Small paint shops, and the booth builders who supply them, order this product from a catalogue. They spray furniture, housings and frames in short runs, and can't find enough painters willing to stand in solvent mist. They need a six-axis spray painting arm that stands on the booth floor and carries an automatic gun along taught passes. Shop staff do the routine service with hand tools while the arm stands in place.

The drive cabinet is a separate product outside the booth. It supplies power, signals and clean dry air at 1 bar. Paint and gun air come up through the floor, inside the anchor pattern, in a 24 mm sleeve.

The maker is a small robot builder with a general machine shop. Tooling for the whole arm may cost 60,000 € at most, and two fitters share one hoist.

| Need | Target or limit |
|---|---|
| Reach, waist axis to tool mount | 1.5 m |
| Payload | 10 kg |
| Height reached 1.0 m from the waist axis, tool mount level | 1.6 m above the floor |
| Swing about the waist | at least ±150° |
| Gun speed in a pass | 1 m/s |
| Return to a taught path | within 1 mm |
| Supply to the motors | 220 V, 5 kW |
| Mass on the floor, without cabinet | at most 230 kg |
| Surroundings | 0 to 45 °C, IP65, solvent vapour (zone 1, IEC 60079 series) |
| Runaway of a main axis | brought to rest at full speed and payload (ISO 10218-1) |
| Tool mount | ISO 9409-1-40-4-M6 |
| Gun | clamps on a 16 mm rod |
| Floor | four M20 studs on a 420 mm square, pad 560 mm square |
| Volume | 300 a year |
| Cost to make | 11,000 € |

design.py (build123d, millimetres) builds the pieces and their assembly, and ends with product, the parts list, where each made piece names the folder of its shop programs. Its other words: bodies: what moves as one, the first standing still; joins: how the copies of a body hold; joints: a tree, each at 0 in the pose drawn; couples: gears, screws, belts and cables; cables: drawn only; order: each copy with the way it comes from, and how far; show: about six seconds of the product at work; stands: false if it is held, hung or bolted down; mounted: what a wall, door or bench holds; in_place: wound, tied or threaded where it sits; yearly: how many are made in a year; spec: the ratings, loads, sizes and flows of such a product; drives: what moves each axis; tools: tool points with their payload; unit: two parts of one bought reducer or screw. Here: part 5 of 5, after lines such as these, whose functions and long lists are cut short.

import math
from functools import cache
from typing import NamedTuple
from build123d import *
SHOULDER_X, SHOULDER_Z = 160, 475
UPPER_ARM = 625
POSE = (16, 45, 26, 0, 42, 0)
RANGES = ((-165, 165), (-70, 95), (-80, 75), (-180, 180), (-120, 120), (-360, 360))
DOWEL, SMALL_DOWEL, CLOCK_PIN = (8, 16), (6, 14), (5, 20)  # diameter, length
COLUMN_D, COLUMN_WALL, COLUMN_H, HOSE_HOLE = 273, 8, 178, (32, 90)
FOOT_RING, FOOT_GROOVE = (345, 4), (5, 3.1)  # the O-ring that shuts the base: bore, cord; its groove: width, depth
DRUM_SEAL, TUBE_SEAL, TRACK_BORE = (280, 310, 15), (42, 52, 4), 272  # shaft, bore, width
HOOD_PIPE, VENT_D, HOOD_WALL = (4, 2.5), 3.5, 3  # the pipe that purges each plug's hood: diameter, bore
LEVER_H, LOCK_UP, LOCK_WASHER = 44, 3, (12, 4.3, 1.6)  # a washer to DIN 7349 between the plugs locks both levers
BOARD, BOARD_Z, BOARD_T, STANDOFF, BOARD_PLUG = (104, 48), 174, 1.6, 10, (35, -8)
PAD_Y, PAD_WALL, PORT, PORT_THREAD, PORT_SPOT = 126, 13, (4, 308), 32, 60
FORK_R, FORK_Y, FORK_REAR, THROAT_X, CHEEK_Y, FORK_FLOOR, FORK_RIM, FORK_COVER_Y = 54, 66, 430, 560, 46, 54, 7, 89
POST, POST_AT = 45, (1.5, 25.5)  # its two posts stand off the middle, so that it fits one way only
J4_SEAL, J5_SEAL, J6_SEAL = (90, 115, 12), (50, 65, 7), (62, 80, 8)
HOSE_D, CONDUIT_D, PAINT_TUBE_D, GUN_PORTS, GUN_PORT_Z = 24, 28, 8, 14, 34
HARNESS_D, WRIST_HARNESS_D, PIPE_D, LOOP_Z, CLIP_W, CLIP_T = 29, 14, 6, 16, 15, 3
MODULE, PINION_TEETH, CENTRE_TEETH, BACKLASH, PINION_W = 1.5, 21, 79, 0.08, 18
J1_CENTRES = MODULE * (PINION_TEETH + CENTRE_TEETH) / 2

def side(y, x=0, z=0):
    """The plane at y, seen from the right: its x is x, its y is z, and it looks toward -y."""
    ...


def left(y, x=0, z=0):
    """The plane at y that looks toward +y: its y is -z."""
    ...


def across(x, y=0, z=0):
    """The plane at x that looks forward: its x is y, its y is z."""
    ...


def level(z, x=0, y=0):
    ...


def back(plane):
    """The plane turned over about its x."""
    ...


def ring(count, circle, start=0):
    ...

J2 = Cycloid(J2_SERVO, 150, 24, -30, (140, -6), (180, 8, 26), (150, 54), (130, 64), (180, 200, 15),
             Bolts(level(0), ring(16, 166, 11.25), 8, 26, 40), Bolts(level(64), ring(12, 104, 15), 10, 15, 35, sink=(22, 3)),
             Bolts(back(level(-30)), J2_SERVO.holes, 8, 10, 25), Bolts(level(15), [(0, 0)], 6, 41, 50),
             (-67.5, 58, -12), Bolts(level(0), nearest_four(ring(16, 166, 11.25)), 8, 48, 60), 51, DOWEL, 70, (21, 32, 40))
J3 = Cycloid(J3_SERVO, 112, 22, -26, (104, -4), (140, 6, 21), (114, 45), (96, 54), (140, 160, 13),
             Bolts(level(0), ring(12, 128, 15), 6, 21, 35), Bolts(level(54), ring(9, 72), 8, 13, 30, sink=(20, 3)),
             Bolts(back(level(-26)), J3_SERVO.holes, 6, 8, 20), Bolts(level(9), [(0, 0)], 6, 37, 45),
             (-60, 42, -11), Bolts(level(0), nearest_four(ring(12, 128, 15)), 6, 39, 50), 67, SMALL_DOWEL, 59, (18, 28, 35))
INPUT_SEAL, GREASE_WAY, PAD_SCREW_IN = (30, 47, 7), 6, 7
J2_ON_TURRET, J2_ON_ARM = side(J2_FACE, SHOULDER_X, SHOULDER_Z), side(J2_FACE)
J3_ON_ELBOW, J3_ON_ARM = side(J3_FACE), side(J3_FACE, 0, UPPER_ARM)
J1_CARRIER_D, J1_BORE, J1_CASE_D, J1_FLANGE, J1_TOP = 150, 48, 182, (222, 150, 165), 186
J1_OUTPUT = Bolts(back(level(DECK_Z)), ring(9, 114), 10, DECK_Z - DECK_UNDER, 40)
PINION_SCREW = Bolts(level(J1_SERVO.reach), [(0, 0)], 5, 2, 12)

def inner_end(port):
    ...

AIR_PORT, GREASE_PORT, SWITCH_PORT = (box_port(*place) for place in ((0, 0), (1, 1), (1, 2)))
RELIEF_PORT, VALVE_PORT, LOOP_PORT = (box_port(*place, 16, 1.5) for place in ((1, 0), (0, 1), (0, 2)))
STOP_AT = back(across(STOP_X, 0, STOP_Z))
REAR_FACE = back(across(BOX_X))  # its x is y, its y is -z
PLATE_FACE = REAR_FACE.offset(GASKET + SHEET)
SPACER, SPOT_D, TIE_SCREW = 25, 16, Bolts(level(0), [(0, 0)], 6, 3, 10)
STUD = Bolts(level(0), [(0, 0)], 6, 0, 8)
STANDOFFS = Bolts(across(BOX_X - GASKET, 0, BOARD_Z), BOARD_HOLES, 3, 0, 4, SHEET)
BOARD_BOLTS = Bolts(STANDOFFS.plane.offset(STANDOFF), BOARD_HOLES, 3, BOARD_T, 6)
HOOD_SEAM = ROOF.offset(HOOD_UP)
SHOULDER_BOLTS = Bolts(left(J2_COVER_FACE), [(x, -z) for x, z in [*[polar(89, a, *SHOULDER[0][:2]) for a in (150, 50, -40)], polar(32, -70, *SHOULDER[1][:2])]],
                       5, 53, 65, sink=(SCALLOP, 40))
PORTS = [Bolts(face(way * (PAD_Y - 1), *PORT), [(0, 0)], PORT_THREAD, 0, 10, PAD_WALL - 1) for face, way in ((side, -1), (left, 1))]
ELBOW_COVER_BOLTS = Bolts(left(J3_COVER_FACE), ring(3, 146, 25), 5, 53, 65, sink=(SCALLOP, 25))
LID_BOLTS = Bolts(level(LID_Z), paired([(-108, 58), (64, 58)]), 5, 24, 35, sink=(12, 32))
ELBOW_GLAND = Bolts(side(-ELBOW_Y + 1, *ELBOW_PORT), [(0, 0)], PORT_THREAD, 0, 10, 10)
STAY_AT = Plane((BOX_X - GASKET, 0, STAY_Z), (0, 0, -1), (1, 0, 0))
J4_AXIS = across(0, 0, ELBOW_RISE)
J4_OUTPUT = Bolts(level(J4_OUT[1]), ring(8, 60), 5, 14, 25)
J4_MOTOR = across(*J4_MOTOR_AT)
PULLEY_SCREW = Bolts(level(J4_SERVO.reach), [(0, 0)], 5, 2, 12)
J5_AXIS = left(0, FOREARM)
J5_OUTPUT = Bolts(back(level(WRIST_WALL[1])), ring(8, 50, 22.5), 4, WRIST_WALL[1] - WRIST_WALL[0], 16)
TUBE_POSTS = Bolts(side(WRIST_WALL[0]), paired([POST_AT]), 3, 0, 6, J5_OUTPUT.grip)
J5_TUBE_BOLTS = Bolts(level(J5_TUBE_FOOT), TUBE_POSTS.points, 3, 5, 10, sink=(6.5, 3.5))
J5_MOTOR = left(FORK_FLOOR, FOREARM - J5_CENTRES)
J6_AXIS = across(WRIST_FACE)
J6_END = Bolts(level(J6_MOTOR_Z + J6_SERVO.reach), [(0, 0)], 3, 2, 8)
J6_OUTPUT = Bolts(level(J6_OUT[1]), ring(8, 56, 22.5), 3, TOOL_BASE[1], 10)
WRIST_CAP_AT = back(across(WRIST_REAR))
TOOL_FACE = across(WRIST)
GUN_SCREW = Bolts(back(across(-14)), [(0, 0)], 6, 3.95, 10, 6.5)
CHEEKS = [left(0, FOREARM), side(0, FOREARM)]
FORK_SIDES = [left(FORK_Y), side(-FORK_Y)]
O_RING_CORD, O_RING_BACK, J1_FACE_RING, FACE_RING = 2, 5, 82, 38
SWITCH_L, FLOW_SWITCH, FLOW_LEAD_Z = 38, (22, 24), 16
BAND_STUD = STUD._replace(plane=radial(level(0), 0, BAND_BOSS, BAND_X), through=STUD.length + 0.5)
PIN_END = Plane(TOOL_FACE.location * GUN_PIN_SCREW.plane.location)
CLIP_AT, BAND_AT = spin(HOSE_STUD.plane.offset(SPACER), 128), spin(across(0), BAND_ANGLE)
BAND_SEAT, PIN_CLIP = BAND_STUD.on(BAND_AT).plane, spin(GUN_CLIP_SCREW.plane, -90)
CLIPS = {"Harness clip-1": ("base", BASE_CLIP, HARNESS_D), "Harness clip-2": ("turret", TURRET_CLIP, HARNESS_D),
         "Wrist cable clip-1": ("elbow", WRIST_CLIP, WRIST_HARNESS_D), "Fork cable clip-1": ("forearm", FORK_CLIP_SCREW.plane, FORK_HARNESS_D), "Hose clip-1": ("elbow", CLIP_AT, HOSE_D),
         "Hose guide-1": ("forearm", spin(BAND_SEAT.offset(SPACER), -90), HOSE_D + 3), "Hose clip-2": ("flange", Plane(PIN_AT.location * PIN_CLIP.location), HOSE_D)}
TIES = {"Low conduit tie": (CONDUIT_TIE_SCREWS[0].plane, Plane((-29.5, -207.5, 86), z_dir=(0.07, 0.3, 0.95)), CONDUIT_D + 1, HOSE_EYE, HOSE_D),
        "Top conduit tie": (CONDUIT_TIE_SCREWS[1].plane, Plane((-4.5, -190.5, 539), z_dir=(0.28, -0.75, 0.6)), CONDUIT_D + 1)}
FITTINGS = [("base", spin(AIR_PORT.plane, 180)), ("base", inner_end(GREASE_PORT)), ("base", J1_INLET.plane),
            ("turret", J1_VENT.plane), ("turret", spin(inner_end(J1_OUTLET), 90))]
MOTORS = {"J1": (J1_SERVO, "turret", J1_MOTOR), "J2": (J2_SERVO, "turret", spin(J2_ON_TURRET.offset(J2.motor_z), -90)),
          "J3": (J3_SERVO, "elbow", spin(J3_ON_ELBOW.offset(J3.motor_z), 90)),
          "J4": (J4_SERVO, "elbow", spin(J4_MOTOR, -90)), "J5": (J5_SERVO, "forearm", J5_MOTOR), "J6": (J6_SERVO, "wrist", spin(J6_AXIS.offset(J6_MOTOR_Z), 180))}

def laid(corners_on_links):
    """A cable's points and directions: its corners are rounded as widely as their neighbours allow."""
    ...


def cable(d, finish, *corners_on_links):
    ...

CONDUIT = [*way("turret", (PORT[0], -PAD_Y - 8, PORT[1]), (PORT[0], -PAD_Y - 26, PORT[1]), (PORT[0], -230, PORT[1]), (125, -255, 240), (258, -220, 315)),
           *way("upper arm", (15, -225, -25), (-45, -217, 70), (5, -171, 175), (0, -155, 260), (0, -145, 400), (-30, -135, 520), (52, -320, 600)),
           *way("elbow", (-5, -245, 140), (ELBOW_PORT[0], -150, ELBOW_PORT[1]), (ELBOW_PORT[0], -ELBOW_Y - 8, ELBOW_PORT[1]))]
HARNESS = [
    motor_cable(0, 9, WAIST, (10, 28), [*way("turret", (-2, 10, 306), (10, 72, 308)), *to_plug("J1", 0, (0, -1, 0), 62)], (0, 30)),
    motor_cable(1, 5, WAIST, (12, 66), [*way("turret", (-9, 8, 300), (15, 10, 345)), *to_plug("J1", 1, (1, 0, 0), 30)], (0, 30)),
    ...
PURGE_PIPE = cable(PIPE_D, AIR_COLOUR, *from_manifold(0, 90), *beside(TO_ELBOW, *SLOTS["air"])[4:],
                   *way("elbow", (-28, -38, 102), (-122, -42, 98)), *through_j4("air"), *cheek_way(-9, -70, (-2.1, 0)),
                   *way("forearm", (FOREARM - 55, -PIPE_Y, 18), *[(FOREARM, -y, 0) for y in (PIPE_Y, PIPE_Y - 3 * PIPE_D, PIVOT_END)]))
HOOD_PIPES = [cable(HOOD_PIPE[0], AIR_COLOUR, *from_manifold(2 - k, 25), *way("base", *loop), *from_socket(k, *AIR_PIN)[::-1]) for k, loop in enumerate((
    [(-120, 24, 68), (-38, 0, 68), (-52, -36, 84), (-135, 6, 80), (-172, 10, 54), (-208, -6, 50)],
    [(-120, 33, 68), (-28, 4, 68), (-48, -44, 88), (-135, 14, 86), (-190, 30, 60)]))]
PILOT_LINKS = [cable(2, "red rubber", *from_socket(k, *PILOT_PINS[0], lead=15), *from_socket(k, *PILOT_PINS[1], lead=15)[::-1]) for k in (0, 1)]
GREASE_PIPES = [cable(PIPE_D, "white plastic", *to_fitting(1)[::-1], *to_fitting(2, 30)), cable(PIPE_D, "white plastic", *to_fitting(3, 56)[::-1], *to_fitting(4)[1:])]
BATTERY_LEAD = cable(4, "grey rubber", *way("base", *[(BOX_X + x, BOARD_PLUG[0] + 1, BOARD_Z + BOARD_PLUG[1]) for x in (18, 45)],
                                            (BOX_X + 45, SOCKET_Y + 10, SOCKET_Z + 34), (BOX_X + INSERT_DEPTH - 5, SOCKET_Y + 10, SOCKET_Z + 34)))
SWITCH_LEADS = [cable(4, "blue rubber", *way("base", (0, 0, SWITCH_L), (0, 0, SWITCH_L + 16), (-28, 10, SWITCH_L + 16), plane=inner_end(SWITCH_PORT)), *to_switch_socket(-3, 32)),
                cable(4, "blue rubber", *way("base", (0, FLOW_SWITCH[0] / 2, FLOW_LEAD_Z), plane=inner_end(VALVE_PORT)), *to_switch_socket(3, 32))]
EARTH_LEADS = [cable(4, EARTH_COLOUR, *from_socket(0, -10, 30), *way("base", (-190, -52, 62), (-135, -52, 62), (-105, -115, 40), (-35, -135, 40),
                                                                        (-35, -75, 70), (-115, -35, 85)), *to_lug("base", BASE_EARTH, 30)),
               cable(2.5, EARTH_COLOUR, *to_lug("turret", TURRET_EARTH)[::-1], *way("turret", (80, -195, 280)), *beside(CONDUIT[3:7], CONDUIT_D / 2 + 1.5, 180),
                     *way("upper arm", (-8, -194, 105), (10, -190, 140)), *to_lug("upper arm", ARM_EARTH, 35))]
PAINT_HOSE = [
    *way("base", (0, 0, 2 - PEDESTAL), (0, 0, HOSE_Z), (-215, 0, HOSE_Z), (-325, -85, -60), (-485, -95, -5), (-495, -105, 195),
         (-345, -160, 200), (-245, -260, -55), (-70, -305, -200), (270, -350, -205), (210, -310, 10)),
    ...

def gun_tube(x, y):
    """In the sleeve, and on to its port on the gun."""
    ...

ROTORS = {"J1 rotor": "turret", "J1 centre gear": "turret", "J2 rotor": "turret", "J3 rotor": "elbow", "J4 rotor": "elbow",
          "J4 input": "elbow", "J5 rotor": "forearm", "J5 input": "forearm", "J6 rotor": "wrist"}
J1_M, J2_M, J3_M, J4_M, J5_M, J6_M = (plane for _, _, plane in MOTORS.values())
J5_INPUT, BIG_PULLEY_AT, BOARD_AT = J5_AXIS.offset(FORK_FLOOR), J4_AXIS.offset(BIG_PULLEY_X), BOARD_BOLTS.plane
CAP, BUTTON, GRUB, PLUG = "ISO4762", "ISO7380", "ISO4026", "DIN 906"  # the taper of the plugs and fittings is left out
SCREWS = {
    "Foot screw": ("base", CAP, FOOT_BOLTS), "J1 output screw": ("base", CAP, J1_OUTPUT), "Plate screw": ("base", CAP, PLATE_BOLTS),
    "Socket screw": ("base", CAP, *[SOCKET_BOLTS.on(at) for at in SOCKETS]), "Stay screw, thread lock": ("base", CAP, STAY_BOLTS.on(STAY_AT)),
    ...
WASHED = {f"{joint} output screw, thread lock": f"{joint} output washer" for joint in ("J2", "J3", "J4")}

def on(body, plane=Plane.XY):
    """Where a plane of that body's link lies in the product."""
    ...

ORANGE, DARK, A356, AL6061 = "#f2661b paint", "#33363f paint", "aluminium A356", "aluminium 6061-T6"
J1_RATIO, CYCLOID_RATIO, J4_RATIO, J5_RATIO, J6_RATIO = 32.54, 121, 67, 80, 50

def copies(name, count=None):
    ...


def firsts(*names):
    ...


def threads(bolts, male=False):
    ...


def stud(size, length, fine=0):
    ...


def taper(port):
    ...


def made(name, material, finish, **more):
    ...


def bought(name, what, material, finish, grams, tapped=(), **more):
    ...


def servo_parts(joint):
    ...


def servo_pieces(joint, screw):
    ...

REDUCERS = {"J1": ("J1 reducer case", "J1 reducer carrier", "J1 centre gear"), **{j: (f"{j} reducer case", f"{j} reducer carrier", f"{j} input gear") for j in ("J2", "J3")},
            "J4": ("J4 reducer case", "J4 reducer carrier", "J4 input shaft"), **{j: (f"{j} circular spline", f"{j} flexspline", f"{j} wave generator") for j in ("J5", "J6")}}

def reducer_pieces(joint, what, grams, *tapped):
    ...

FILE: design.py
def seal_piece(name, sizes, grams):
    return bought(name, "radial shaft seal {} x {} x {} FKM".format(*sizes), "rubber FKM", "#4a3428 rubber", grams)


def body(name, *parts):
    own = [screw for screw, (carrier, *_) in SCREWS.items() if carrier == name]
    discs = [copy for screw in own if screw in WASHED for copy in copies(WASHED[screw], len(copies(screw)))]
    return {name: [*firsts(*parts), *[copy for screw in own for copy in copies(screw)], *discs]}


def hinge(name, parent, child, plane, **more):
    axis = Plane(on(parent, plane))
    return {"name": name, "type": "hinge", "on": parent, "moves": child, "at": list(axis.origin), "axis": list(axis.z_dir), **more}


def toward(link, plane=Plane.XY):
    return Plane(on(link, plane)).z_dir


def put(link, plane, travel, *names):
    """A step of the order: they come from where that plane of the link looks."""
    return {"put": firsts(*names), "from": list(toward(link, plane)), "travel": travel}


def first(*names):
    return {"put": firsts(*names)}


def group(name, *steps):
    return {"group": name, "steps": list(steps)}


def drive_in(name, k=None):
    link, _, *sets = SCREWS[name]
    b = sets[k or 0]
    return put(link, b.plane, b.length + 3 + (b.sink[1] if b.sink else 0), *(copies(name) if k is None else copies(name)[k:k + 1]))


def from_beside(name):
    """Screws under an overhang, which come in from the outside of their ring."""
    link, _, b = SCREWS[name]
    face = Plane(on(link, b.plane))
    return [{"put": [copy], "path": [list(face.z_dir * (b.length + 3)), list((face.from_local_coords(p) - face.origin).normalized() * 200)]}
            for copy, p in zip(copies(name), b.points)]


def covered(link, plane, sheet, cover, screw, travel=40):
    return [put(link, plane, travel, sheet), put(link, plane, travel, cover), drive_in(screw)]


def pulley_steps(link, plane, k, screw):
    return [put(link, plane, 20, f"Small pulley-{k}"), put(link, plane, 10, f"Pulley flange-{k}"), drive_in(screw)]


def cycloid_steps(joint, link, at):
    """Motor flange and reducer go in from the arm's side, and the motor with its input gear from the other."""
    return [put(link, at, 60, f"@{joint} drive"), drive_in(f"{joint} case screw"), put(link, at, 60, f"{joint} stop block"), drive_in(f"{joint} stop screw"),
            put(link, back(at), 300, f"@{joint} motor"), drive_in(f"{joint} motor screw"), drive_in(f"{joint} outlet plug")]


def tied(name):
    return put("upper arm", TIES[name][0], 10, name)

def clipped(name, screw):
    return [put(*CLIPS[name][:2], 10, name), drive_in(screw)]


def fitted(*numbers):
    return [put(*FITTINGS[k], 10, f"Push-in fitting-{k + 1}") for k in numbers]


def washed(screw):
    link, _, b = SCREWS[screw]
    return [put(link, b.plane, 10, *copies(WASHED[screw], len(b.points))), drive_in(screw)]


def cycloid_groups(joint, link, at, k):
    case, carrier, gear = REDUCERS[joint]
    return [group(f"{joint} reducer", first(case, carrier), put(link, back(at), 30, f"{joint} O-ring"), put(link, at, 10, f"Face O-ring-{k}"),
                  put(link, at, 50, *copies(f"{joint} stop dowel", 2))),
            group(f"{joint} motor", first(*servo_parts(joint)), put(link, at, 45, gear), drive_in(f"{joint} end screw, thread lock")),
            group(f"{joint} drive", first(f"{joint} motor flange"), put(link, at, 25, f"Input seal-{k}", f"Clocking pin-{k}"), put(link, at, 50, f"@{joint} reducer"))]


UP, DOWN, FORWARD = level(0), back(level(0)), across(0)
AXES = [("J1", "base", "turret", UP), ("J2", "turret", "upper arm", left(0, SHOULDER_X, SHOULDER_Z)),
        ("J3", "upper arm", "elbow", left(0, 0, UPPER_ARM)), ("J4", "elbow", "forearm", J4_AXIS),
        ("J5", "forearm", "wrist", J5_AXIS), ("J6", "wrist", "flange", FORWARD)]
RATINGS = [(490, 1200, 150), (600, 1500, 150), (200, 450, 180), (60, 130, 250), (34, 70, 250), (16, 34, 360)]
ROTOR_AXES = [level(0, -J1_CENTRES), UP, AXES[1][3], left(0), J4_MOTOR, J4_AXIS, J5_MOTOR, J5_AXIS, FORWARD]
UNIT_RATIOS = [("J1 centre gear", -J1_RATIO), ("J2 rotor", CYCLOID_RATIO), ("J3 rotor", -CYCLOID_RATIO),
               ("J4 input", -J4_RATIO), ("J5 input", -J5_RATIO), ("J6 rotor", -J6_RATIO)]

product = {
    "name": "Six-axis spray painting robot arm",
    "yearly": 300,
    "pieces": {
        **made("Sole plate", "mild steel S235", DARK), **made("Column", "mild steel S235", DARK), **made("Top plate", "mild steel S235", DARK), **made("Base", "cast iron", ORANGE),
        **{name: entry for casting in ("Turntable", "Hood", "Shoulder cover", "Upper arm", "Elbow", "Elbow lid", "Elbow cover", "Forearm tube",
                                       "Fork", "Fork cover", "Wrist body") for name, entry in made(casting, A356, ORANGE).items()},
        **made("Turret", A356, ORANGE, threads=threads(PORTS[1])), **made("Side cap", AL6061, ORANGE, threads=stud(PORT_THREAD, 10)), **made("Wrist cap", AL6061, ORANGE),
        **{name: entry for part in ("J2 motor flange", "J3 motor flange", "J6 motor flange", "J4 motor bracket", "Small pulley", "Hollow pulley")
           for name, entry in made(part, AL6061, "aluminium").items()},
        **made("J1 cable tube", "steel C45", "steel"), **made("J4 cable tube", AL6061, "aluminium"), **made("J1 pinion", "case-hardening steel 16MnCr5", "steel"),
        **made("Tool flange", "stainless steel 304", "stainless steel"),
        **{name: entry for part in ("J1 seal track", "J4 sleeve", "J5 pivot") for name, entry in made(part, "stainless steel 420", "stainless steel").items()},
        **made("Connector plate", "mild steel S235", ORANGE), **made("J1 cable bush", "acetal (POM)", "white plastic"),
        **{name: entry for part in ("J5 motor plate", "Pulley flange", "End washer", "Harness bracket", "Harness stay", "Plug bracket")
           for name, entry in made(part, "mild steel S235", "zinc steel").items()},
        **made("J1 stop pin", "structural steel S355", "zinc steel"), **made("J2 stop block", "steel C45", "steel"), **made("J3 stop block", "steel C45", "steel"),
        **{name: entry for joint in ("J1", "J2", "J3") for name, entry in made(f"{joint} stop pad", "TPU", "#c8a23c plastic").items()},
        **made("Cable bush", "rubber NBR", "black rubber"),
        **{name: entry for part in ("Gun bracket", "Gun spigot", "Gun pin") for name, entry in made(part, "stainless steel 304", "stainless steel").items()},
        **made("Battery board", "FR4", "green"), **made("J5 cable tube", AL6061, "aluminium"),
        **{name: entry for part in ("Plate", "Hood", "Shoulder", "Elbow", "Lid", "Fork", "Wrist") for name, entry in made(f"{part} gasket", "rubber FKM", "black rubber").items()},
        **{name: {"bought": f"{standard} M{b.size}x{b.length}"} for name, (_, standard, b, *_) in SCREWS.items() if standard != PLUG},
        **{name: entry for part, (_, standard, b, *_) in SCREWS.items() if standard == PLUG
           for name, entry in bought(part, f"taper screw plug {PLUG} M10 x 1", "steel", "zinc steel", 4, taper(b)).items()},
        **{name: {"bought": "ISO2338 {}x{}".format(*size)} for size, names in (
            (DOWEL, ("Dowel", "Foot dowel", "J2 stop dowel")), (SMALL_DOWEL, ("J3 stop dowel", "Collar dowel", "Gun dowel")), (CLOCK_PIN, ("Clocking pin",))) for name in names},
        **{name: {"bought": f"ISO7089 M{SCREWS[screw][2].size}"} for screw, name in WASHED.items()},
        "J4 bracket washer": {"bought": "ISO7089 M5"}, "J5 plate washer": {"bought": "ISO7089 M4"},
        **servo_pieces("J1", PINION_SCREW), **servo_pieces("J2", J2.end), **servo_pieces("J3", J3.end),
        **servo_pieces("J4", PULLEY_SCREW), **servo_pieces("J5", PULLEY_SCREW), **servo_pieces("J6", J6_END),
        **reducer_pieces("J1", f"hollow cycloidal reducer 50C, {J1_RATIO}:1, 490 N m, with main bearings and centre gear", (5600, 7800, 1200), (), threads(J1_OUTPUT), ()),
        **reducer_pieces("J2", f"cycloidal reducer 60N, {CYCLOID_RATIO}:1, 600 N m, with main bearings and input gear",
                         (3450, 5200, 250), (), threads(J2.output), ()),
        **reducer_pieces("J3", f"cycloidal reducer 25N, {CYCLOID_RATIO}:1, 245 N m, with main bearings and input gear",
                         (1400, 2200, 200), (), threads(J3.output), ()),
        **reducer_pieces("J4", f"hollow cycloidal reducer size 110, {J4_RATIO}:1, 120 N m, sealed, greased for life, with input shaft and main bearings for 550 N m",
                         (1400, 1250, 350), (), threads(J4_OUTPUT), ()),
        **reducer_pieces("J5", f"strain wave reducer size 20, {J5_RATIO}:1, greased for life, with input shaft, crossed roller bearing and its own lip seal",
                         (380, 380, 140), (), threads(J5_OUTPUT), threads(PULLEY_SCREW.on(level(FORK_FLOOR)))),
        **reducer_pieces("J6", f"strain wave reducer size 17, {J6_RATIO}:1, greased for life, with crossed roller bearing", (270, 300, 80), (), threads(J6_OUTPUT), ()),
        **seal_piece("Drum seal", DRUM_SEAL, 260), **seal_piece("Tube seal", TUBE_SEAL, 12), **seal_piece("Input seal", INPUT_SEAL, 12),
        **seal_piece("J2 seal", J2.dust_seal, 110), **seal_piece("J3 seal", J3.dust_seal, 80), **seal_piece("J4 seal", J4_SEAL, 70),
        **seal_piece("J5 seal", J5_SEAL, 18), **seal_piece("J6 seal", J6_SEAL, 28),
        **bought("Foot O-ring", "O-ring {} x {} FKM".format(*FOOT_RING), "rubber FKM", "black rubber", 26),
        **{name: entry for joint, pilot in (("J1", J1_CASE_D), ("J2", J2.rear[0]), ("J3", J3.rear[0]))
           for name, entry in bought(f"{joint} O-ring", f"O-ring {pilot - 4} x {O_RING_CORD} FKM", "rubber FKM", "black rubber", 3).items()},
        **bought("J1 face O-ring", f"O-ring {J1_FACE_RING} x {O_RING_CORD} FKM", "rubber FKM", "black rubber", 2),
        **bought("Face O-ring", f"O-ring {FACE_RING} x {O_RING_CORD} FKM", "rubber FKM", "black rubber", 1),
        **bought("J4 belt", "toothed belt HTD 245-5M-9", "rubber CR", "black rubber", 9), **bought("J5 belt", "toothed belt HTD 475-5M-9", "rubber CR", "black rubber", 17),
        **{name: entry for part, grams in (("inner", 16), ("outer", 36))
           for name, entry in bought(f"Bearing {part} ring", "sealed ball bearing 6810-2RS, 50 x 65 x 7", "steel", "steel", grams).items()},
        **bought("Push-in fitting", f"swivelling push-in elbow M10 x 1 taper for {PIPE_D} mm tube, for air and grease", "brass", "nickel", 18, taper(AIR_PORT)),
        **bought("Purge manifold", f"triple push-in banjo fitting M10 x 1 taper, for one {PIPE_D} mm and two {HOOD_PIPE[0]} mm tubes", "brass", "nickel", 36, taper(AIR_PORT)),
        **bought("Pressure switch", "pressure switch Ex ia, M10 x 1 taper, vented through its stud, its contact closed between 3 and 60 mbar", "brass", "nickel", 70, taper(SWITCH_PORT)),
        **bought("Purge valve", "purge outlet valve with spark arrester, M16 x 1.5 taper, opens at 10 mbar, passes 60 l/min at 25", "brass", "nickel", 60, taper(VALVE_PORT)),
        **bought("Flow switch", "air flow switch Ex ia, M16 x 1.5 taper, its contact closed above 55 l/min, 5 mbar drop", "brass", "nickel", 55, taper(VALVE_PORT)),
        **bought("Relief valve", "relief valve with spark arrester, M16 x 1.5 taper, opens at 50 mbar, passes 75 l/min at 70", "brass", "nickel", 60, taper(RELIEF_PORT)),
        **bought("Switch socket", "blue M12 panel connector for Ex ia circuits, 4 pins, potted, M16 x 1.5, IP67", "PA6", "blue plastic", 8, taper(LOOP_PORT)),
        **bought("Spacer", f"hexagon spacer M6 x {SPACER}, male and female", "steel", "zinc steel", 16, stud(6, STUD.length) + threads(TIE_SCREW.on(level(SPACER)))),
        **bought("Standoff", "hexagon standoff M3 x 10, male and female", "brass", "brass", 2,
                 stud(3, STANDOFFS.length) + threads(BOARD_BOLTS._replace(plane=level(STANDOFF), points=[(0, 0)]))),
        **bought("J5 tube post, thread lock", f"hexagon standoff M3 x {POST}, male and female", "steel", "zinc steel", 9,
                 stud(3, TUBE_POSTS.length) + threads(J5_TUBE_BOLTS._replace(plane=level(POST), points=[(0, 0)]))),
        **bought("Earth lug", "ring terminal M6, 2.5 mm2", "copper", "tin", 2),
        **bought("Wrist plug", "keyed connector pair with latch, to snap into a panel, 6 pins 9 A 600 V", "PA6", "black plastic", 7),
        **{name: entry for kind, pins in (("Power", "40 pins 16 A 500 V"), ("Signal", "72 pins 10 A")) for part, grams in (("socket", 260), ("plug", 380))
           for name, entry in bought(f"{kind} {part}", f"heavy-duty connector set 16 B, {pins}, two of them pilot pins, one an air contact with a 0.4 mm orifice, two left out as vents, "
                                     "bulkhead housing with lever, sealed hood and gland, IP65", "aluminium", "#a3a7a6 paint", grams).items()},
        **bought("Lever lock washer", "thick washer DIN 7349 M4, {} x {} x {}".format(*LOCK_WASHER), "steel", "zinc steel", 1.2),
        **bought("Conduit gland", "conduit gland M32 x 1.5 for 28 mm corrugated conduit, with a split insert that grips the cables and lets air pass, IP66",
                 "PA6", "black plastic", 28, stud(PORT_THREAD, 10)),
        **bought("Hose grommet", f"push-in grommet for a {HOSE_HOLE[0]} mm hole, bore {HOSE_D + 1}", "rubber NBR", "black rubber", 5),
        **{name: entry for part in TIES for name, entry in bought(part, "cable tie 8 x 300 with a head for an M6 screw", "PA6", "white plastic", 5).items()},
        **bought("J6 lead tie", "cable tie 3.5 x 140", "PA6", "white plastic", 1, flexible=True),
        **bought("J5 tube tie", "cable tie 2.5 x 100", "PA6", "white plastic", 0.3, flexible=True),
        **{name: entry for part, (_, _, d) in CLIPS.items()
           for name, entry in bought(part[:-2], f"rubber-lined stainless P-clip DIN 3016, {d} x {CLIP_W}", "stainless steel 304", "stainless steel", d - 4).items()},
        **bought("Band clip", "stainless band clip 86 to 92 x 20, with an M6 boss", "stainless steel 304", "stainless steel", 40, threads(BAND_STUD), flexible=True),
        **bought("Spray gun", "automatic air spray gun, 1.2 mm nozzle, 16 mm rod mount", "aluminium", "aluminium", 460, threads(GUN_SCREW))},
    "bodies": {
        **body("base", "Base"),
        **body("turret", "Turntable", "Turret", *copies("Dowel", 2), "J1 reducer case", "J1 O-ring", "Tube seal", "Bearing outer ring",
               "J1 seal track", "Harness bracket", "Harness clip-2", "Push-in fitting-4", "Push-in fitting-5", "Earth lug-3", *servo_parts("J1")[:3], "Hood gasket", "Hood", "Shoulder gasket", "Shoulder cover",
               "Conduit gland", "Side cap", "J2 motor flange", "Clocking pin", "Input seal", "J2 reducer case", "J2 O-ring", "J2 stop block", *copies("J2 stop dowel", 2), *servo_parts("J2")[:3]),
        **body("upper arm", "Upper arm", "J2 reducer carrier", "J2 seal", "J3 reducer carrier", "J3 seal", *copies("Face O-ring", 2),
               "Earth lug-2", "Low conduit tie", "Top conduit tie", *copies("J2 stop pad", 2), *copies("J3 stop pad", 2)),
        **body("elbow", "Elbow", "J3 motor flange", "Clocking pin-2", "Input seal-2", "J3 reducer case", "J3 O-ring", "J3 stop block", *copies("J3 stop dowel", 2), *servo_parts("J3")[:3],
               "Elbow gasket", "Elbow cover", "Lid gasket", "Elbow lid", "Conduit gland-2", "Spacer-1", "Hose clip", "Plug bracket", *copies("Wrist plug", 4), "Wrist cable clip",
               "J4 reducer case", "J4 seal", "J4 motor bracket", *copies("J4 bracket washer", 3), *servo_parts("J4")[:3], "J4 belt"),
        **body("forearm", "Forearm tube", "J4 reducer carrier", "J4 cable tube", "J4 sleeve", "Band clip", "Spacer-2", "Hose guide",
               "Collar dowel", "Fork", "Cable bush", *copies("Fork gasket", 2),
               *copies("Fork cover", 2), "J5 motor plate", *copies("J5 plate washer", 4), *servo_parts("J5")[:3],
               "J5 belt", "J5 circular spline", "J5 pivot", "Bearing inner ring-2", "Fork cable clip"),
        **body("wrist", "Wrist body", "Bearing outer ring-2", "J5 flexspline", "Wrist gasket", "Wrist cap", "J6 motor flange", *servo_parts("J6")[:3], "J6 circular spline",
               "J5 seal", "J6 seal", "J6 lead tie", "J5 cable tube", *copies("J5 tube post, thread lock", 2), "J5 tube tie"),
        **body("flange", "Tool flange", "J6 flexspline", "Gun bracket", "Gun spigot", "Gun dowel", "Gun pin", "Spray gun", "Hose clip-2"),
        **body("J1 rotor", "J1 motor rotor", "J1 pinion", "End washer"), **body("J1 centre gear", "J1 centre gear", "Bearing inner ring"),
        **body("J2 rotor", "J2 motor rotor", "J2 input gear"), **body("J3 rotor", "J3 motor rotor", "J3 input gear"),
        **body("J4 rotor", "J4 motor rotor", "Small pulley", "Pulley flange"), **body("J4 input", "J4 input shaft", "Hollow pulley"),
        **body("J5 rotor", "J5 motor rotor", "Small pulley-2", "Pulley flange-2"),
        **body("J5 input", "J5 wave generator", "Small pulley-3", "Pulley flange-3"), **body("J6 rotor", "J6 motor rotor", "J6 wave generator")},
    # Bare flanges (turret, collar, motor flanges, stop pin, the wrist's reducers), through threads, plugs and the side cap go together with liquid sealant
    # Ties close on their own ratchets
    "joins": [[*firsts(a, b), how] for a, b, how in (
        ("Column", "Sole plate", "weld"), ("Top plate", "Column", "weld"), ("Foot dowel", "Top plate", "press"), ("Foot dowel-2", "Top plate", "press"),
        ("J1 cable tube", "Base", "press"), ("J4 cable tube", "Forearm tube", "press"), ("Drum seal", "Base", "press"), ("Tube seal", "Turntable", "press"),
        ("Dowel", "Turntable", "press"), ("Dowel-2", "Turntable", "press"), ("Input seal", "J2 motor flange", "press"),
        ("Input seal-2", "J3 motor flange", "press"), ("J2 seal", "Upper arm", "press"), ("J3 seal", "Upper arm", "press"),
        ("J4 seal", "Elbow", "press"), ("J5 seal", "Wrist body", "press"), ("J6 seal", "Wrist body", "press"), ("Bearing inner ring", "J1 centre gear", "press"),
        ("Bearing outer ring-2", "Wrist body", "press"), ("J1 seal track", "Turntable", "glue"), ("J4 sleeve", "Forearm tube", "glue"),
        ("Band clip", "Forearm tube", "clamp"), ("J6 lead tie", "J6 encoder", "tie"), ("Cable bush", "Fork", "press"), ("Hose grommet", "Column", "press"),
        ("Clocking pin", "J2 motor flange", "press"), ("Clocking pin-2", "J3 motor flange", "press"), ("J1 stop pad", "J1 stop pin", "press"), ("Collar dowel", "Forearm tube", "press"),
        ("Gun spigot", "Gun bracket", "press"), ("Gun dowel", "Gun bracket", "press"), *[(bush, "J1 cable tube", "snap") for bush in copies("J1 cable bush", 2)],
        *[(plug, "Plug bracket", "snap") for plug in copies("Wrist plug", 4)], ("J5 tube tie", "J5 cable tube", "tie"),
        *[(pin, f"{joint} reducer case", "press") for joint in ("J2", "J3") for pin in copies(f"{joint} stop dowel", 2)])],
    # The ranges are the controller's. J1 to J3 have stops just beyond them, and J4 to J6 none; the controller keeps the gun off the base and the floor.
    # With the paint hose on, it also keeps J4 and J6 together within half a turn, which is what the hose's loop at the wrist gives.
    "joints": [*[hinge(*axis, range=[low - pose, high - pose]) for axis, (low, high), pose in zip(AXES, RANGES, POSE)],
               *[hinge(rotor, link, rotor, plane) for (rotor, link), plane in zip(ROTORS.items(), ROTOR_AXES)]],
    "couples": [
        *[{"follows": rotor, "drive": joint, "ratio": ratio, "between": firsts(parts[2], parts[1]), "unit": True}
          for (joint, parts), (rotor, ratio) in zip(REDUCERS.items(), UNIT_RATIOS)],
        {"follows": "J1 rotor", "drive": "J1 centre gear", "ratio": -CENTRE_TEETH / PINION_TEETH, "between": firsts("J1 pinion", "J1 centre gear")},
        {"follows": "J4 rotor", "drive": "J4 input", "between": firsts("Small pulley", "Hollow pulley"), "belt": "J4 belt-1"},
        {"follows": "J5 rotor", "drive": "J5 input", "between": firsts("Small pulley-2", "Small pulley-3"), "belt": "J5 belt-1"}],
    "drives": [{"joint": joint, "by": firsts(f"{joint} motor stator", f"{joint} motor rotor"), "rated": rated, "peak": peak, "speed": speed, "brake": True}
               for joint, (rated, peak, speed) in zip(MOTORS, RATINGS)],
    "tools": [{"on": "Tool flange-1", "at": list(on("flange", TOOL_FACE).position), "payload_kg": 10}],
    # The controller stands outside the booth, and the cables end at the two sockets. Its stop buttons drop the contactor ahead of the drives, and the brakes close.
    # 220 V three-phase from drives 1 to 6, by the power socket: J1 9 A (27 peak), J2 12 A (36), J3 4.8 A (14), J4 2.8 A (8), J5 1.6 A (5), J6 1.3 A (4).
    # One orange cable a motor, with its earth core; a phase of J1 takes two 16 A pins, and one of J2 three. Each drive guards its motor against overload.
    # 24 V 3.5 A from the cabinet's brake relays, by the power socket: a pair in each orange cable, 0.9, 0.9, 0.5, 0.35, 0.35 and 0.3 A.
    # Each brake has its own plus pin; the returns of J1 to J3 share one pin, and those of J4 to J6 another. The earth cores go to the socket's earth terminal.
    # 5 V 0.15 A and RS-485 from each drive's encoder input, by the signal socket: one green cable an encoder.
    # 3.6 V 0.3 mA from the two fused lithium cells on the battery board, by the grey lead to the signal socket, and on in the green cables: it keeps the encoders' turn counts.
    # Earth from the power socket to a lug in the base, and from a lug on the turret to one on the upper arm; the other links but the tool flange have it from their motors' frames.
    # The J5 and J6 cables part at four plugs under the elbow's lid. All are torsion cables, made up with their plugs and drawn in from the base.
    # J5 only bends the J6 leads, in their coil; there they lie in one flat sleeve, and they are rated to flex at a radius of 6 diameters
    # Purge, laid out after IEC 60079-2: clean air at 1 bar from the cabinet enters the box's left wall, and the blue pipe lets 70 l/min through to the wrist. It comes back
    # through fork, forearm, elbow, conduit and turret at 40 mbar, and leaves by the flow switch and the purge valve. The cabinet counts 3.5 minutes only while that switch
    # proves 55 l/min, five changes of the 33 litres; then it throttles the air to 10 l/min, and the valve keeps the arm at 10 mbar. With that valve clogged the count
    # never starts, and the relief valve holds the arm under 70 mbar, which is 270 N on the hood
    # 8 V from two barriers in the cabinet, by a blue socket of their own and the blue leads, to the flow switch and the pressure switch. The pressure switch holds
    # the contactor: without it no power reaches a motor, brake or encoder. The cells stay live, each behind its fuse, and give 36 mA at most through their resistor.
    # The contacts of both big connectors lie inside the purged room: a thin blue pipe feeds each plug's hood through an air contact, and the air comes back into the box
    # through two vents, so that the pressure switch watches the hoods too. The levers open only once the lock screw between them has been taken out with a key
    # 24 V from the safety relay, the drive-enable loop: through the two short pilot pins and the red link of the power socket, those of the signal socket, and the purge
    # controller's contact, all in series. Broken, it shuts off the drives' outputs, drops the contactor and the brakes' and encoders' supplies, and asks for a new purge
    # The connector plate bears the warning "Do not separate when energised"; its lettering is left off
    # Paint, atomising air and trigger air come through the floor from the booth's valves, in three tubes in the white sleeve, to the gun's three ports.
    # The paint tube is conductive, and earths the gun
    "cables": [*HARNESS, BATTERY_LEAD, *SWITCH_LEADS, *EARTH_LEADS, *PILOT_LINKS, PURGE_PIPE, *HOOD_PIPES, *GREASE_PIPES, cable(CONDUIT_D, "black plastic", *CONDUIT),
               {"d": HOSE_D, "finish": "white plastic", "through": laid(PAINT_HOSE)}, *[gun_tube(x, y) for x, y in ring(3, GUN_PORTS)]],
    "order": [
        first("Sole plate"), put("base", UP, 20, "Column"), put("base", UP, 20, "Top plate"), put("base", UP, 20, *copies("Foot dowel", 2), "Foot O-ring"),
        put("base", back(FORWARD), 15, "Hose grommet"),
        # The cables are drawn in before their clips are shut, and the bush is laid round them; the order lists only rigid moves
        # The centre gear comes loose with its reducer, and stands on the press's table while its bearing goes on
        group("centre gear", first("J1 centre gear"), put("turret", UP, 10, "Bearing inner ring", "Bearing outer ring")),
        group("J1 reducer", first(*REDUCERS["J1"][:2]), put("turret", UP, 50, "J1 O-ring"), put("base", DOWN, 10, "J1 face O-ring"), put("turret", UP, 35, "@centre gear")),
        group("turret", first("Turntable"), put("turret", DOWN, 80, "Tube seal", "J1 seal track"), *fitted(3), put("turret", UP, 20, *copies("Dowel", 2)),
              group("turret casting", first("Turret"), *fitted(4), drive_in("J1 outlet plug")), put("turret", UP, 50, "@turret casting"), drive_in("Turret screw"),
              drive_in("Turntable screw, thread lock"), put("turret", DOWN, 80, "@J1 reducer"), drive_in("J1 case screw")),
        group("waist", first("Base"), put("base", UP, 160, "J1 cable tube"), put("base", UP, 15, "J1 cable bush-2"), put("base", DOWN, 15, "J1 cable bush"),
              put("base", UP, 30, "Drum seal"), put("base", UP, 140, "@turret"), drive_in("J1 output screw"),
              put("base", DOWN, 10, "Earth lug"), drive_in("Earth screw, thread lock"), *fitted(0, 1, 2), drive_in("J1 grease plug"), drive_in("Spare port plug"),
              put("base", inner_end(SWITCH_PORT), 10, "Purge manifold", "Pressure switch", "Flow switch"), put("base", VALVE_PORT.plane, 10, "Purge valve", "Relief valve", "Switch socket")),
        put("base", UP, 20, "@waist"), *from_beside("Foot screw"),
        group("J1 stop", first("J1 stop pin"), put("base", back(STOP_AT), 25, "J1 stop pad")), put("base", STOP_AT, 160, "@J1 stop"), drive_in("J1 stop screw"),
        group("J1 motor", first(*servo_parts("J1")), put("turret", J1_M, 25, "J1 pinion"), put("turret", J1_M, 10, "End washer"), drive_in("Pinion screw, thread lock")),
        put("turret", UP, 330, "@J1 motor"), drive_in("J1 motor screw"),
        # The harness is drawn up through J1 and out of the hood's opening. Its upper clip is shut on it there, and goes down as the slack is drawn back into the base
        group("upper clip", first("Harness bracket"), *clipped("Harness clip-2", "Turret clip screw, thread lock")),
        {"put": ["@upper clip"], "path": [list(toward("turret", plane) * travel) for plane, travel in ((UP, 30), (FORWARD, 6), (UP, 140), (FORWARD, -45), (UP, 120))]},
        drive_in("Harness bracket screw"),
        *cycloid_groups("J2", "turret", J2_ON_TURRET, 1), *cycloid_steps("J2", "turret", J2_ON_TURRET),
        group("upper arm", first("Upper arm"), put("upper arm", left(0), 70, *copies("J2 stop pad", 2), *copies("J3 stop pad", 2)),
              drive_in("J2 pad screw, thread lock"), drive_in("J3 pad screw, thread lock"), put("upper arm", left(0), 30, "J2 seal", "J3 seal")),
        put("turret", J2_ON_TURRET, 80, "@upper arm"), *washed("J2 output screw, thread lock"),
        *cycloid_groups("J3", "elbow", J3_ON_ELBOW, 2),
        # The set screws go in loose, and are tightened on the shaft through the lid's opening
        group("hollow pulley", first("Hollow pulley"), *[drive_in("Pulley set screw, thread lock", k) for k in (0, 1)]),
        group("J4 motor", first(*servo_parts("J4")), put("elbow", J4_M, 60, "J4 motor bracket"), drive_in("J4 motor screw, thread lock"),
              *pulley_steps("elbow", J4_M, 1, "J4 pulley screw, thread lock")),
        group("elbow", first("Elbow"), *cycloid_steps("J3", "elbow", J3_ON_ELBOW), put("elbow", FORWARD, 140, *REDUCERS["J4"]),
              drive_in("J4 case screw"), put("elbow", FORWARD, 20, "J4 seal"),
              {"put": ["@hollow pulley"], "path": [list(toward("elbow", FORWARD) * -24), list(toward("elbow", left(0)) * 10), list(toward("elbow") * 130)]},
              {"put": ["Wrist cable clip-1"], "path": [list(toward("elbow") * 10), list(toward("elbow", left(0)) * 8), list(toward("elbow") * 70)]},
              drive_in("Wrist clip screw, thread lock"), put("elbow", UP, 20, "Plug bracket"), drive_in("Plug bracket screw"),
              # Both belts are endless: each is slipped over its pulleys with the motor slid in, before the flanges go on
              put("elbow", UP, 90, "@J4 motor"), {"put": ["J4 belt-1"], "in_place": "wound"},
              put("elbow", UP, 10, *copies("J4 bracket washer", 3)), drive_in("J4 bracket screw")),
        put("elbow", left(0), 70, "@elbow"), *washed("J3 output screw, thread lock"), drive_in("Arm grease plug"),
        put("upper arm", side(0), 10, "Earth lug-2"), drive_in("Arm earth screw, thread lock"), put("turret", side(0), 10, "Earth lug-3"), drive_in("Turret earth screw, thread lock"),
        tied("Low conduit tie"), tied("Top conduit tie"), drive_in("Conduit tie screw, thread lock"),
        group("forearm tube", first("Forearm tube"), put("forearm", back(FORWARD), 45, "J4 cable tube", "J4 sleeve"), put("forearm", FORWARD, 15, "Collar dowel")),
        put("forearm", FORWARD, 150, "@forearm tube"), *washed("J4 output screw, thread lock"),
        group("J5 reducer", first(*REDUCERS["J5"]), *pulley_steps("forearm", J5_INPUT, 3, "J5 input screw, thread lock")),
        group("J5 motor", first(*servo_parts("J5")), put("forearm", J5_M, 30, "J5 motor plate"), drive_in("J5 motor screw, thread lock"),
              *pulley_steps("forearm", J5_M, 2, "J5 pulley screw, thread lock")),
        group("J6 drive", first("J6 motor flange"), put("wrist", back(J6_AXIS), 35, *servo_parts("J6")), drive_in("J6 motor screw"),
              put("wrist", J6_AXIS, 30, *REDUCERS["J6"]), drive_in("J6 end screw, thread lock")),

        group("fork", first("Fork"), put("forearm", back(FORWARD), 30, "Cable bush"), put("forearm", FORWARD, 160, "Wrist body"), put("forearm", J5_AXIS, 45, "@J5 reducer"),
              drive_in("J5 case screw"), drive_in("J5 output screw"),
              put("forearm", CHEEKS[1], 105, *copies("J5 tube post, thread lock", 2)), put("forearm", CHEEKS[1], 50, "J5 cable tube"), drive_in("J5 tube screw, thread lock"),
              put("forearm", CHEEKS[1], 50, "Bearing inner ring-2", "Bearing outer ring-2"), put("forearm", CHEEKS[1], 50, "J5 seal"),
              put("forearm", CHEEKS[1], 50, "J5 pivot"), drive_in("Pivot screw"),
              put("forearm", J5_MOTOR, 130, "@J5 motor"), {"put": ["J5 belt-1"], "in_place": "wound"},
              put("forearm", J5_MOTOR, 20, *copies("J5 plate washer", 4)), drive_in("J5 plate screw"),
              put("wrist", J6_AXIS, 140, "@J6 drive"), drive_in("J6 case screw"), put("wrist", J6_AXIS, 15, "J6 seal"), put("wrist", J6_AXIS, 15, "Tool flange"), drive_in("J6 output screw"),
              # The J6 leads are greased, coiled, and held at their two marks by tie and clip; they are plugged and tied at the motor's rear before the cap goes on
              {"put": ["J5 tube tie-1"], "in_place": "tied"}, *clipped("Fork cable clip-1", "Fork clip screw, thread lock"),
              {"put": ["J6 lead tie-1"], "in_place": "tied"}, *covered("wrist", WRIST_CAP_AT, "Wrist gasket", "Wrist cap", "Wrist cap screw", 20)),
        # The collar's screws take a long ball-end key, at 5 degrees to the tube
        put("forearm", FORWARD, 20, "@fork"), *from_beside("Collar screw"), put("elbow", FORWARD, 24, *copies("Wrist plug", 4)),
        put("turret", PORTS[0].plane, 15, "Conduit gland"), put("turret", PORTS[1].plane, 15, "Side cap"), put("elbow", ELBOW_GLAND.plane, 12, "Conduit gland-2"),
        group("connector plate", first("Connector plate"), *[put("base", PLATE_FACE, 25, f"{kind} socket", f"{kind} plug") for kind in ("Power", "Signal")],
              drive_in("Socket screw"), put("base", STAY_AT, 15, "Harness stay"), drive_in("Stay screw, thread lock"), *clipped("Harness clip-1", "Base clip screw, thread lock"),
              put("base", BOARD_AT, 10, *copies("Standoff", 4)), put("base", BOARD_AT, 10, "Battery board"), drive_in("Board screw")),
        *covered("base", REAR_FACE, "Plate gasket", "@connector plate", "Plate screw", 135),
        put("base", PLATE_FACE, 85, "Lever lock washer"), drive_in("Lever lock screw, thread lock"),
        *covered("turret", HOOD_SEAM, "Hood gasket", "Hood", "Hood screw", 60),
        *covered("turret", SHOULDER_BOLTS.plane, "Shoulder gasket", "Shoulder cover", "Shoulder cover screw", 70),
        *covered("elbow", ELBOW_COVER_BOLTS.plane, "Elbow gasket", "Elbow cover", "Elbow cover screw"),
        *covered("elbow", LID_BOLTS.plane, "Lid gasket", "Elbow lid", "Lid screw", 70),
        *covered("forearm", FORK_SIDES[0], "Fork gasket", "Fork cover", "Left cover screw"),
        *covered("forearm", FORK_SIDES[1], "Fork gasket-2", "Fork cover-2", "Right cover screw"),
        put("elbow", CLIP_AT, 12, "Spacer-1"), *clipped("Hose clip-1", "Hose clip screw, thread lock"),
        {"put": ["Band clip-1"], "in_place": "opened"}, put("forearm", BAND_SEAT, 12, "Spacer-2"), *clipped("Hose guide-1", "Hose guide screw, thread lock"),
        group("gun bracket", first("Gun bracket"), put("flange", back(TOOL_FACE), 15, "Gun spigot", "Gun dowel")),
        put("flange", TOOL_FACE, 10, "@gun bracket"), drive_in("Tool screw, thread lock"), put("flange", back(PIN_END), 10, "Gun pin"),
        drive_in("Gun pin screw, thread lock"), put("flange", back(PIN_END), 110, "Spray gun"), drive_in("Gun set screw, thread lock"),
        *clipped("Hose clip-2", "Gun clip screw, thread lock")],
    "show": [
        {"move": {joint: angle - pose for joint, angle, pose in zip(MOTORS, angles, POSE)}, "seconds": seconds} for angles, seconds in (
            ((-35, 10, 25, 0, -35, -25), 1.1), ((35, 10, 25, 0, -35, 25), 1), ((35, 32, -2, 0, -30, 25), 0.5),
            ((-35, 32, -2, 0, -30, -25), 1),
            ((-35, 5, -15, -30, -80, 0), 0.6), ((35, 5, -15, 30, -80, 0), 1), (POSE, 1.2))],
    "stands": False,
    "mounted": ["Sole plate-1"],
    "spec": {"grams": 204000,
             "volts": 220, "watts": 5000, "ip": 65, "celsius": [0, 45],
             # The supply, through the box's wall into the blue pipe; and the way out of the housings
             "flows": [{"of": "air", "bar": bar, "in": list(on("base", start).position), "out": list(on("base", end).position), "bore": bore} for bar, bore, start, end in (
                 (1, PIPE_D - 2, AIR_PORT.plane, inner_end(AIR_PORT)), (0.04, 10, inner_end(VALVE_PORT).offset(FLOW_SWITCH[1] - 2), VALVE_PORT.plane))]},
}
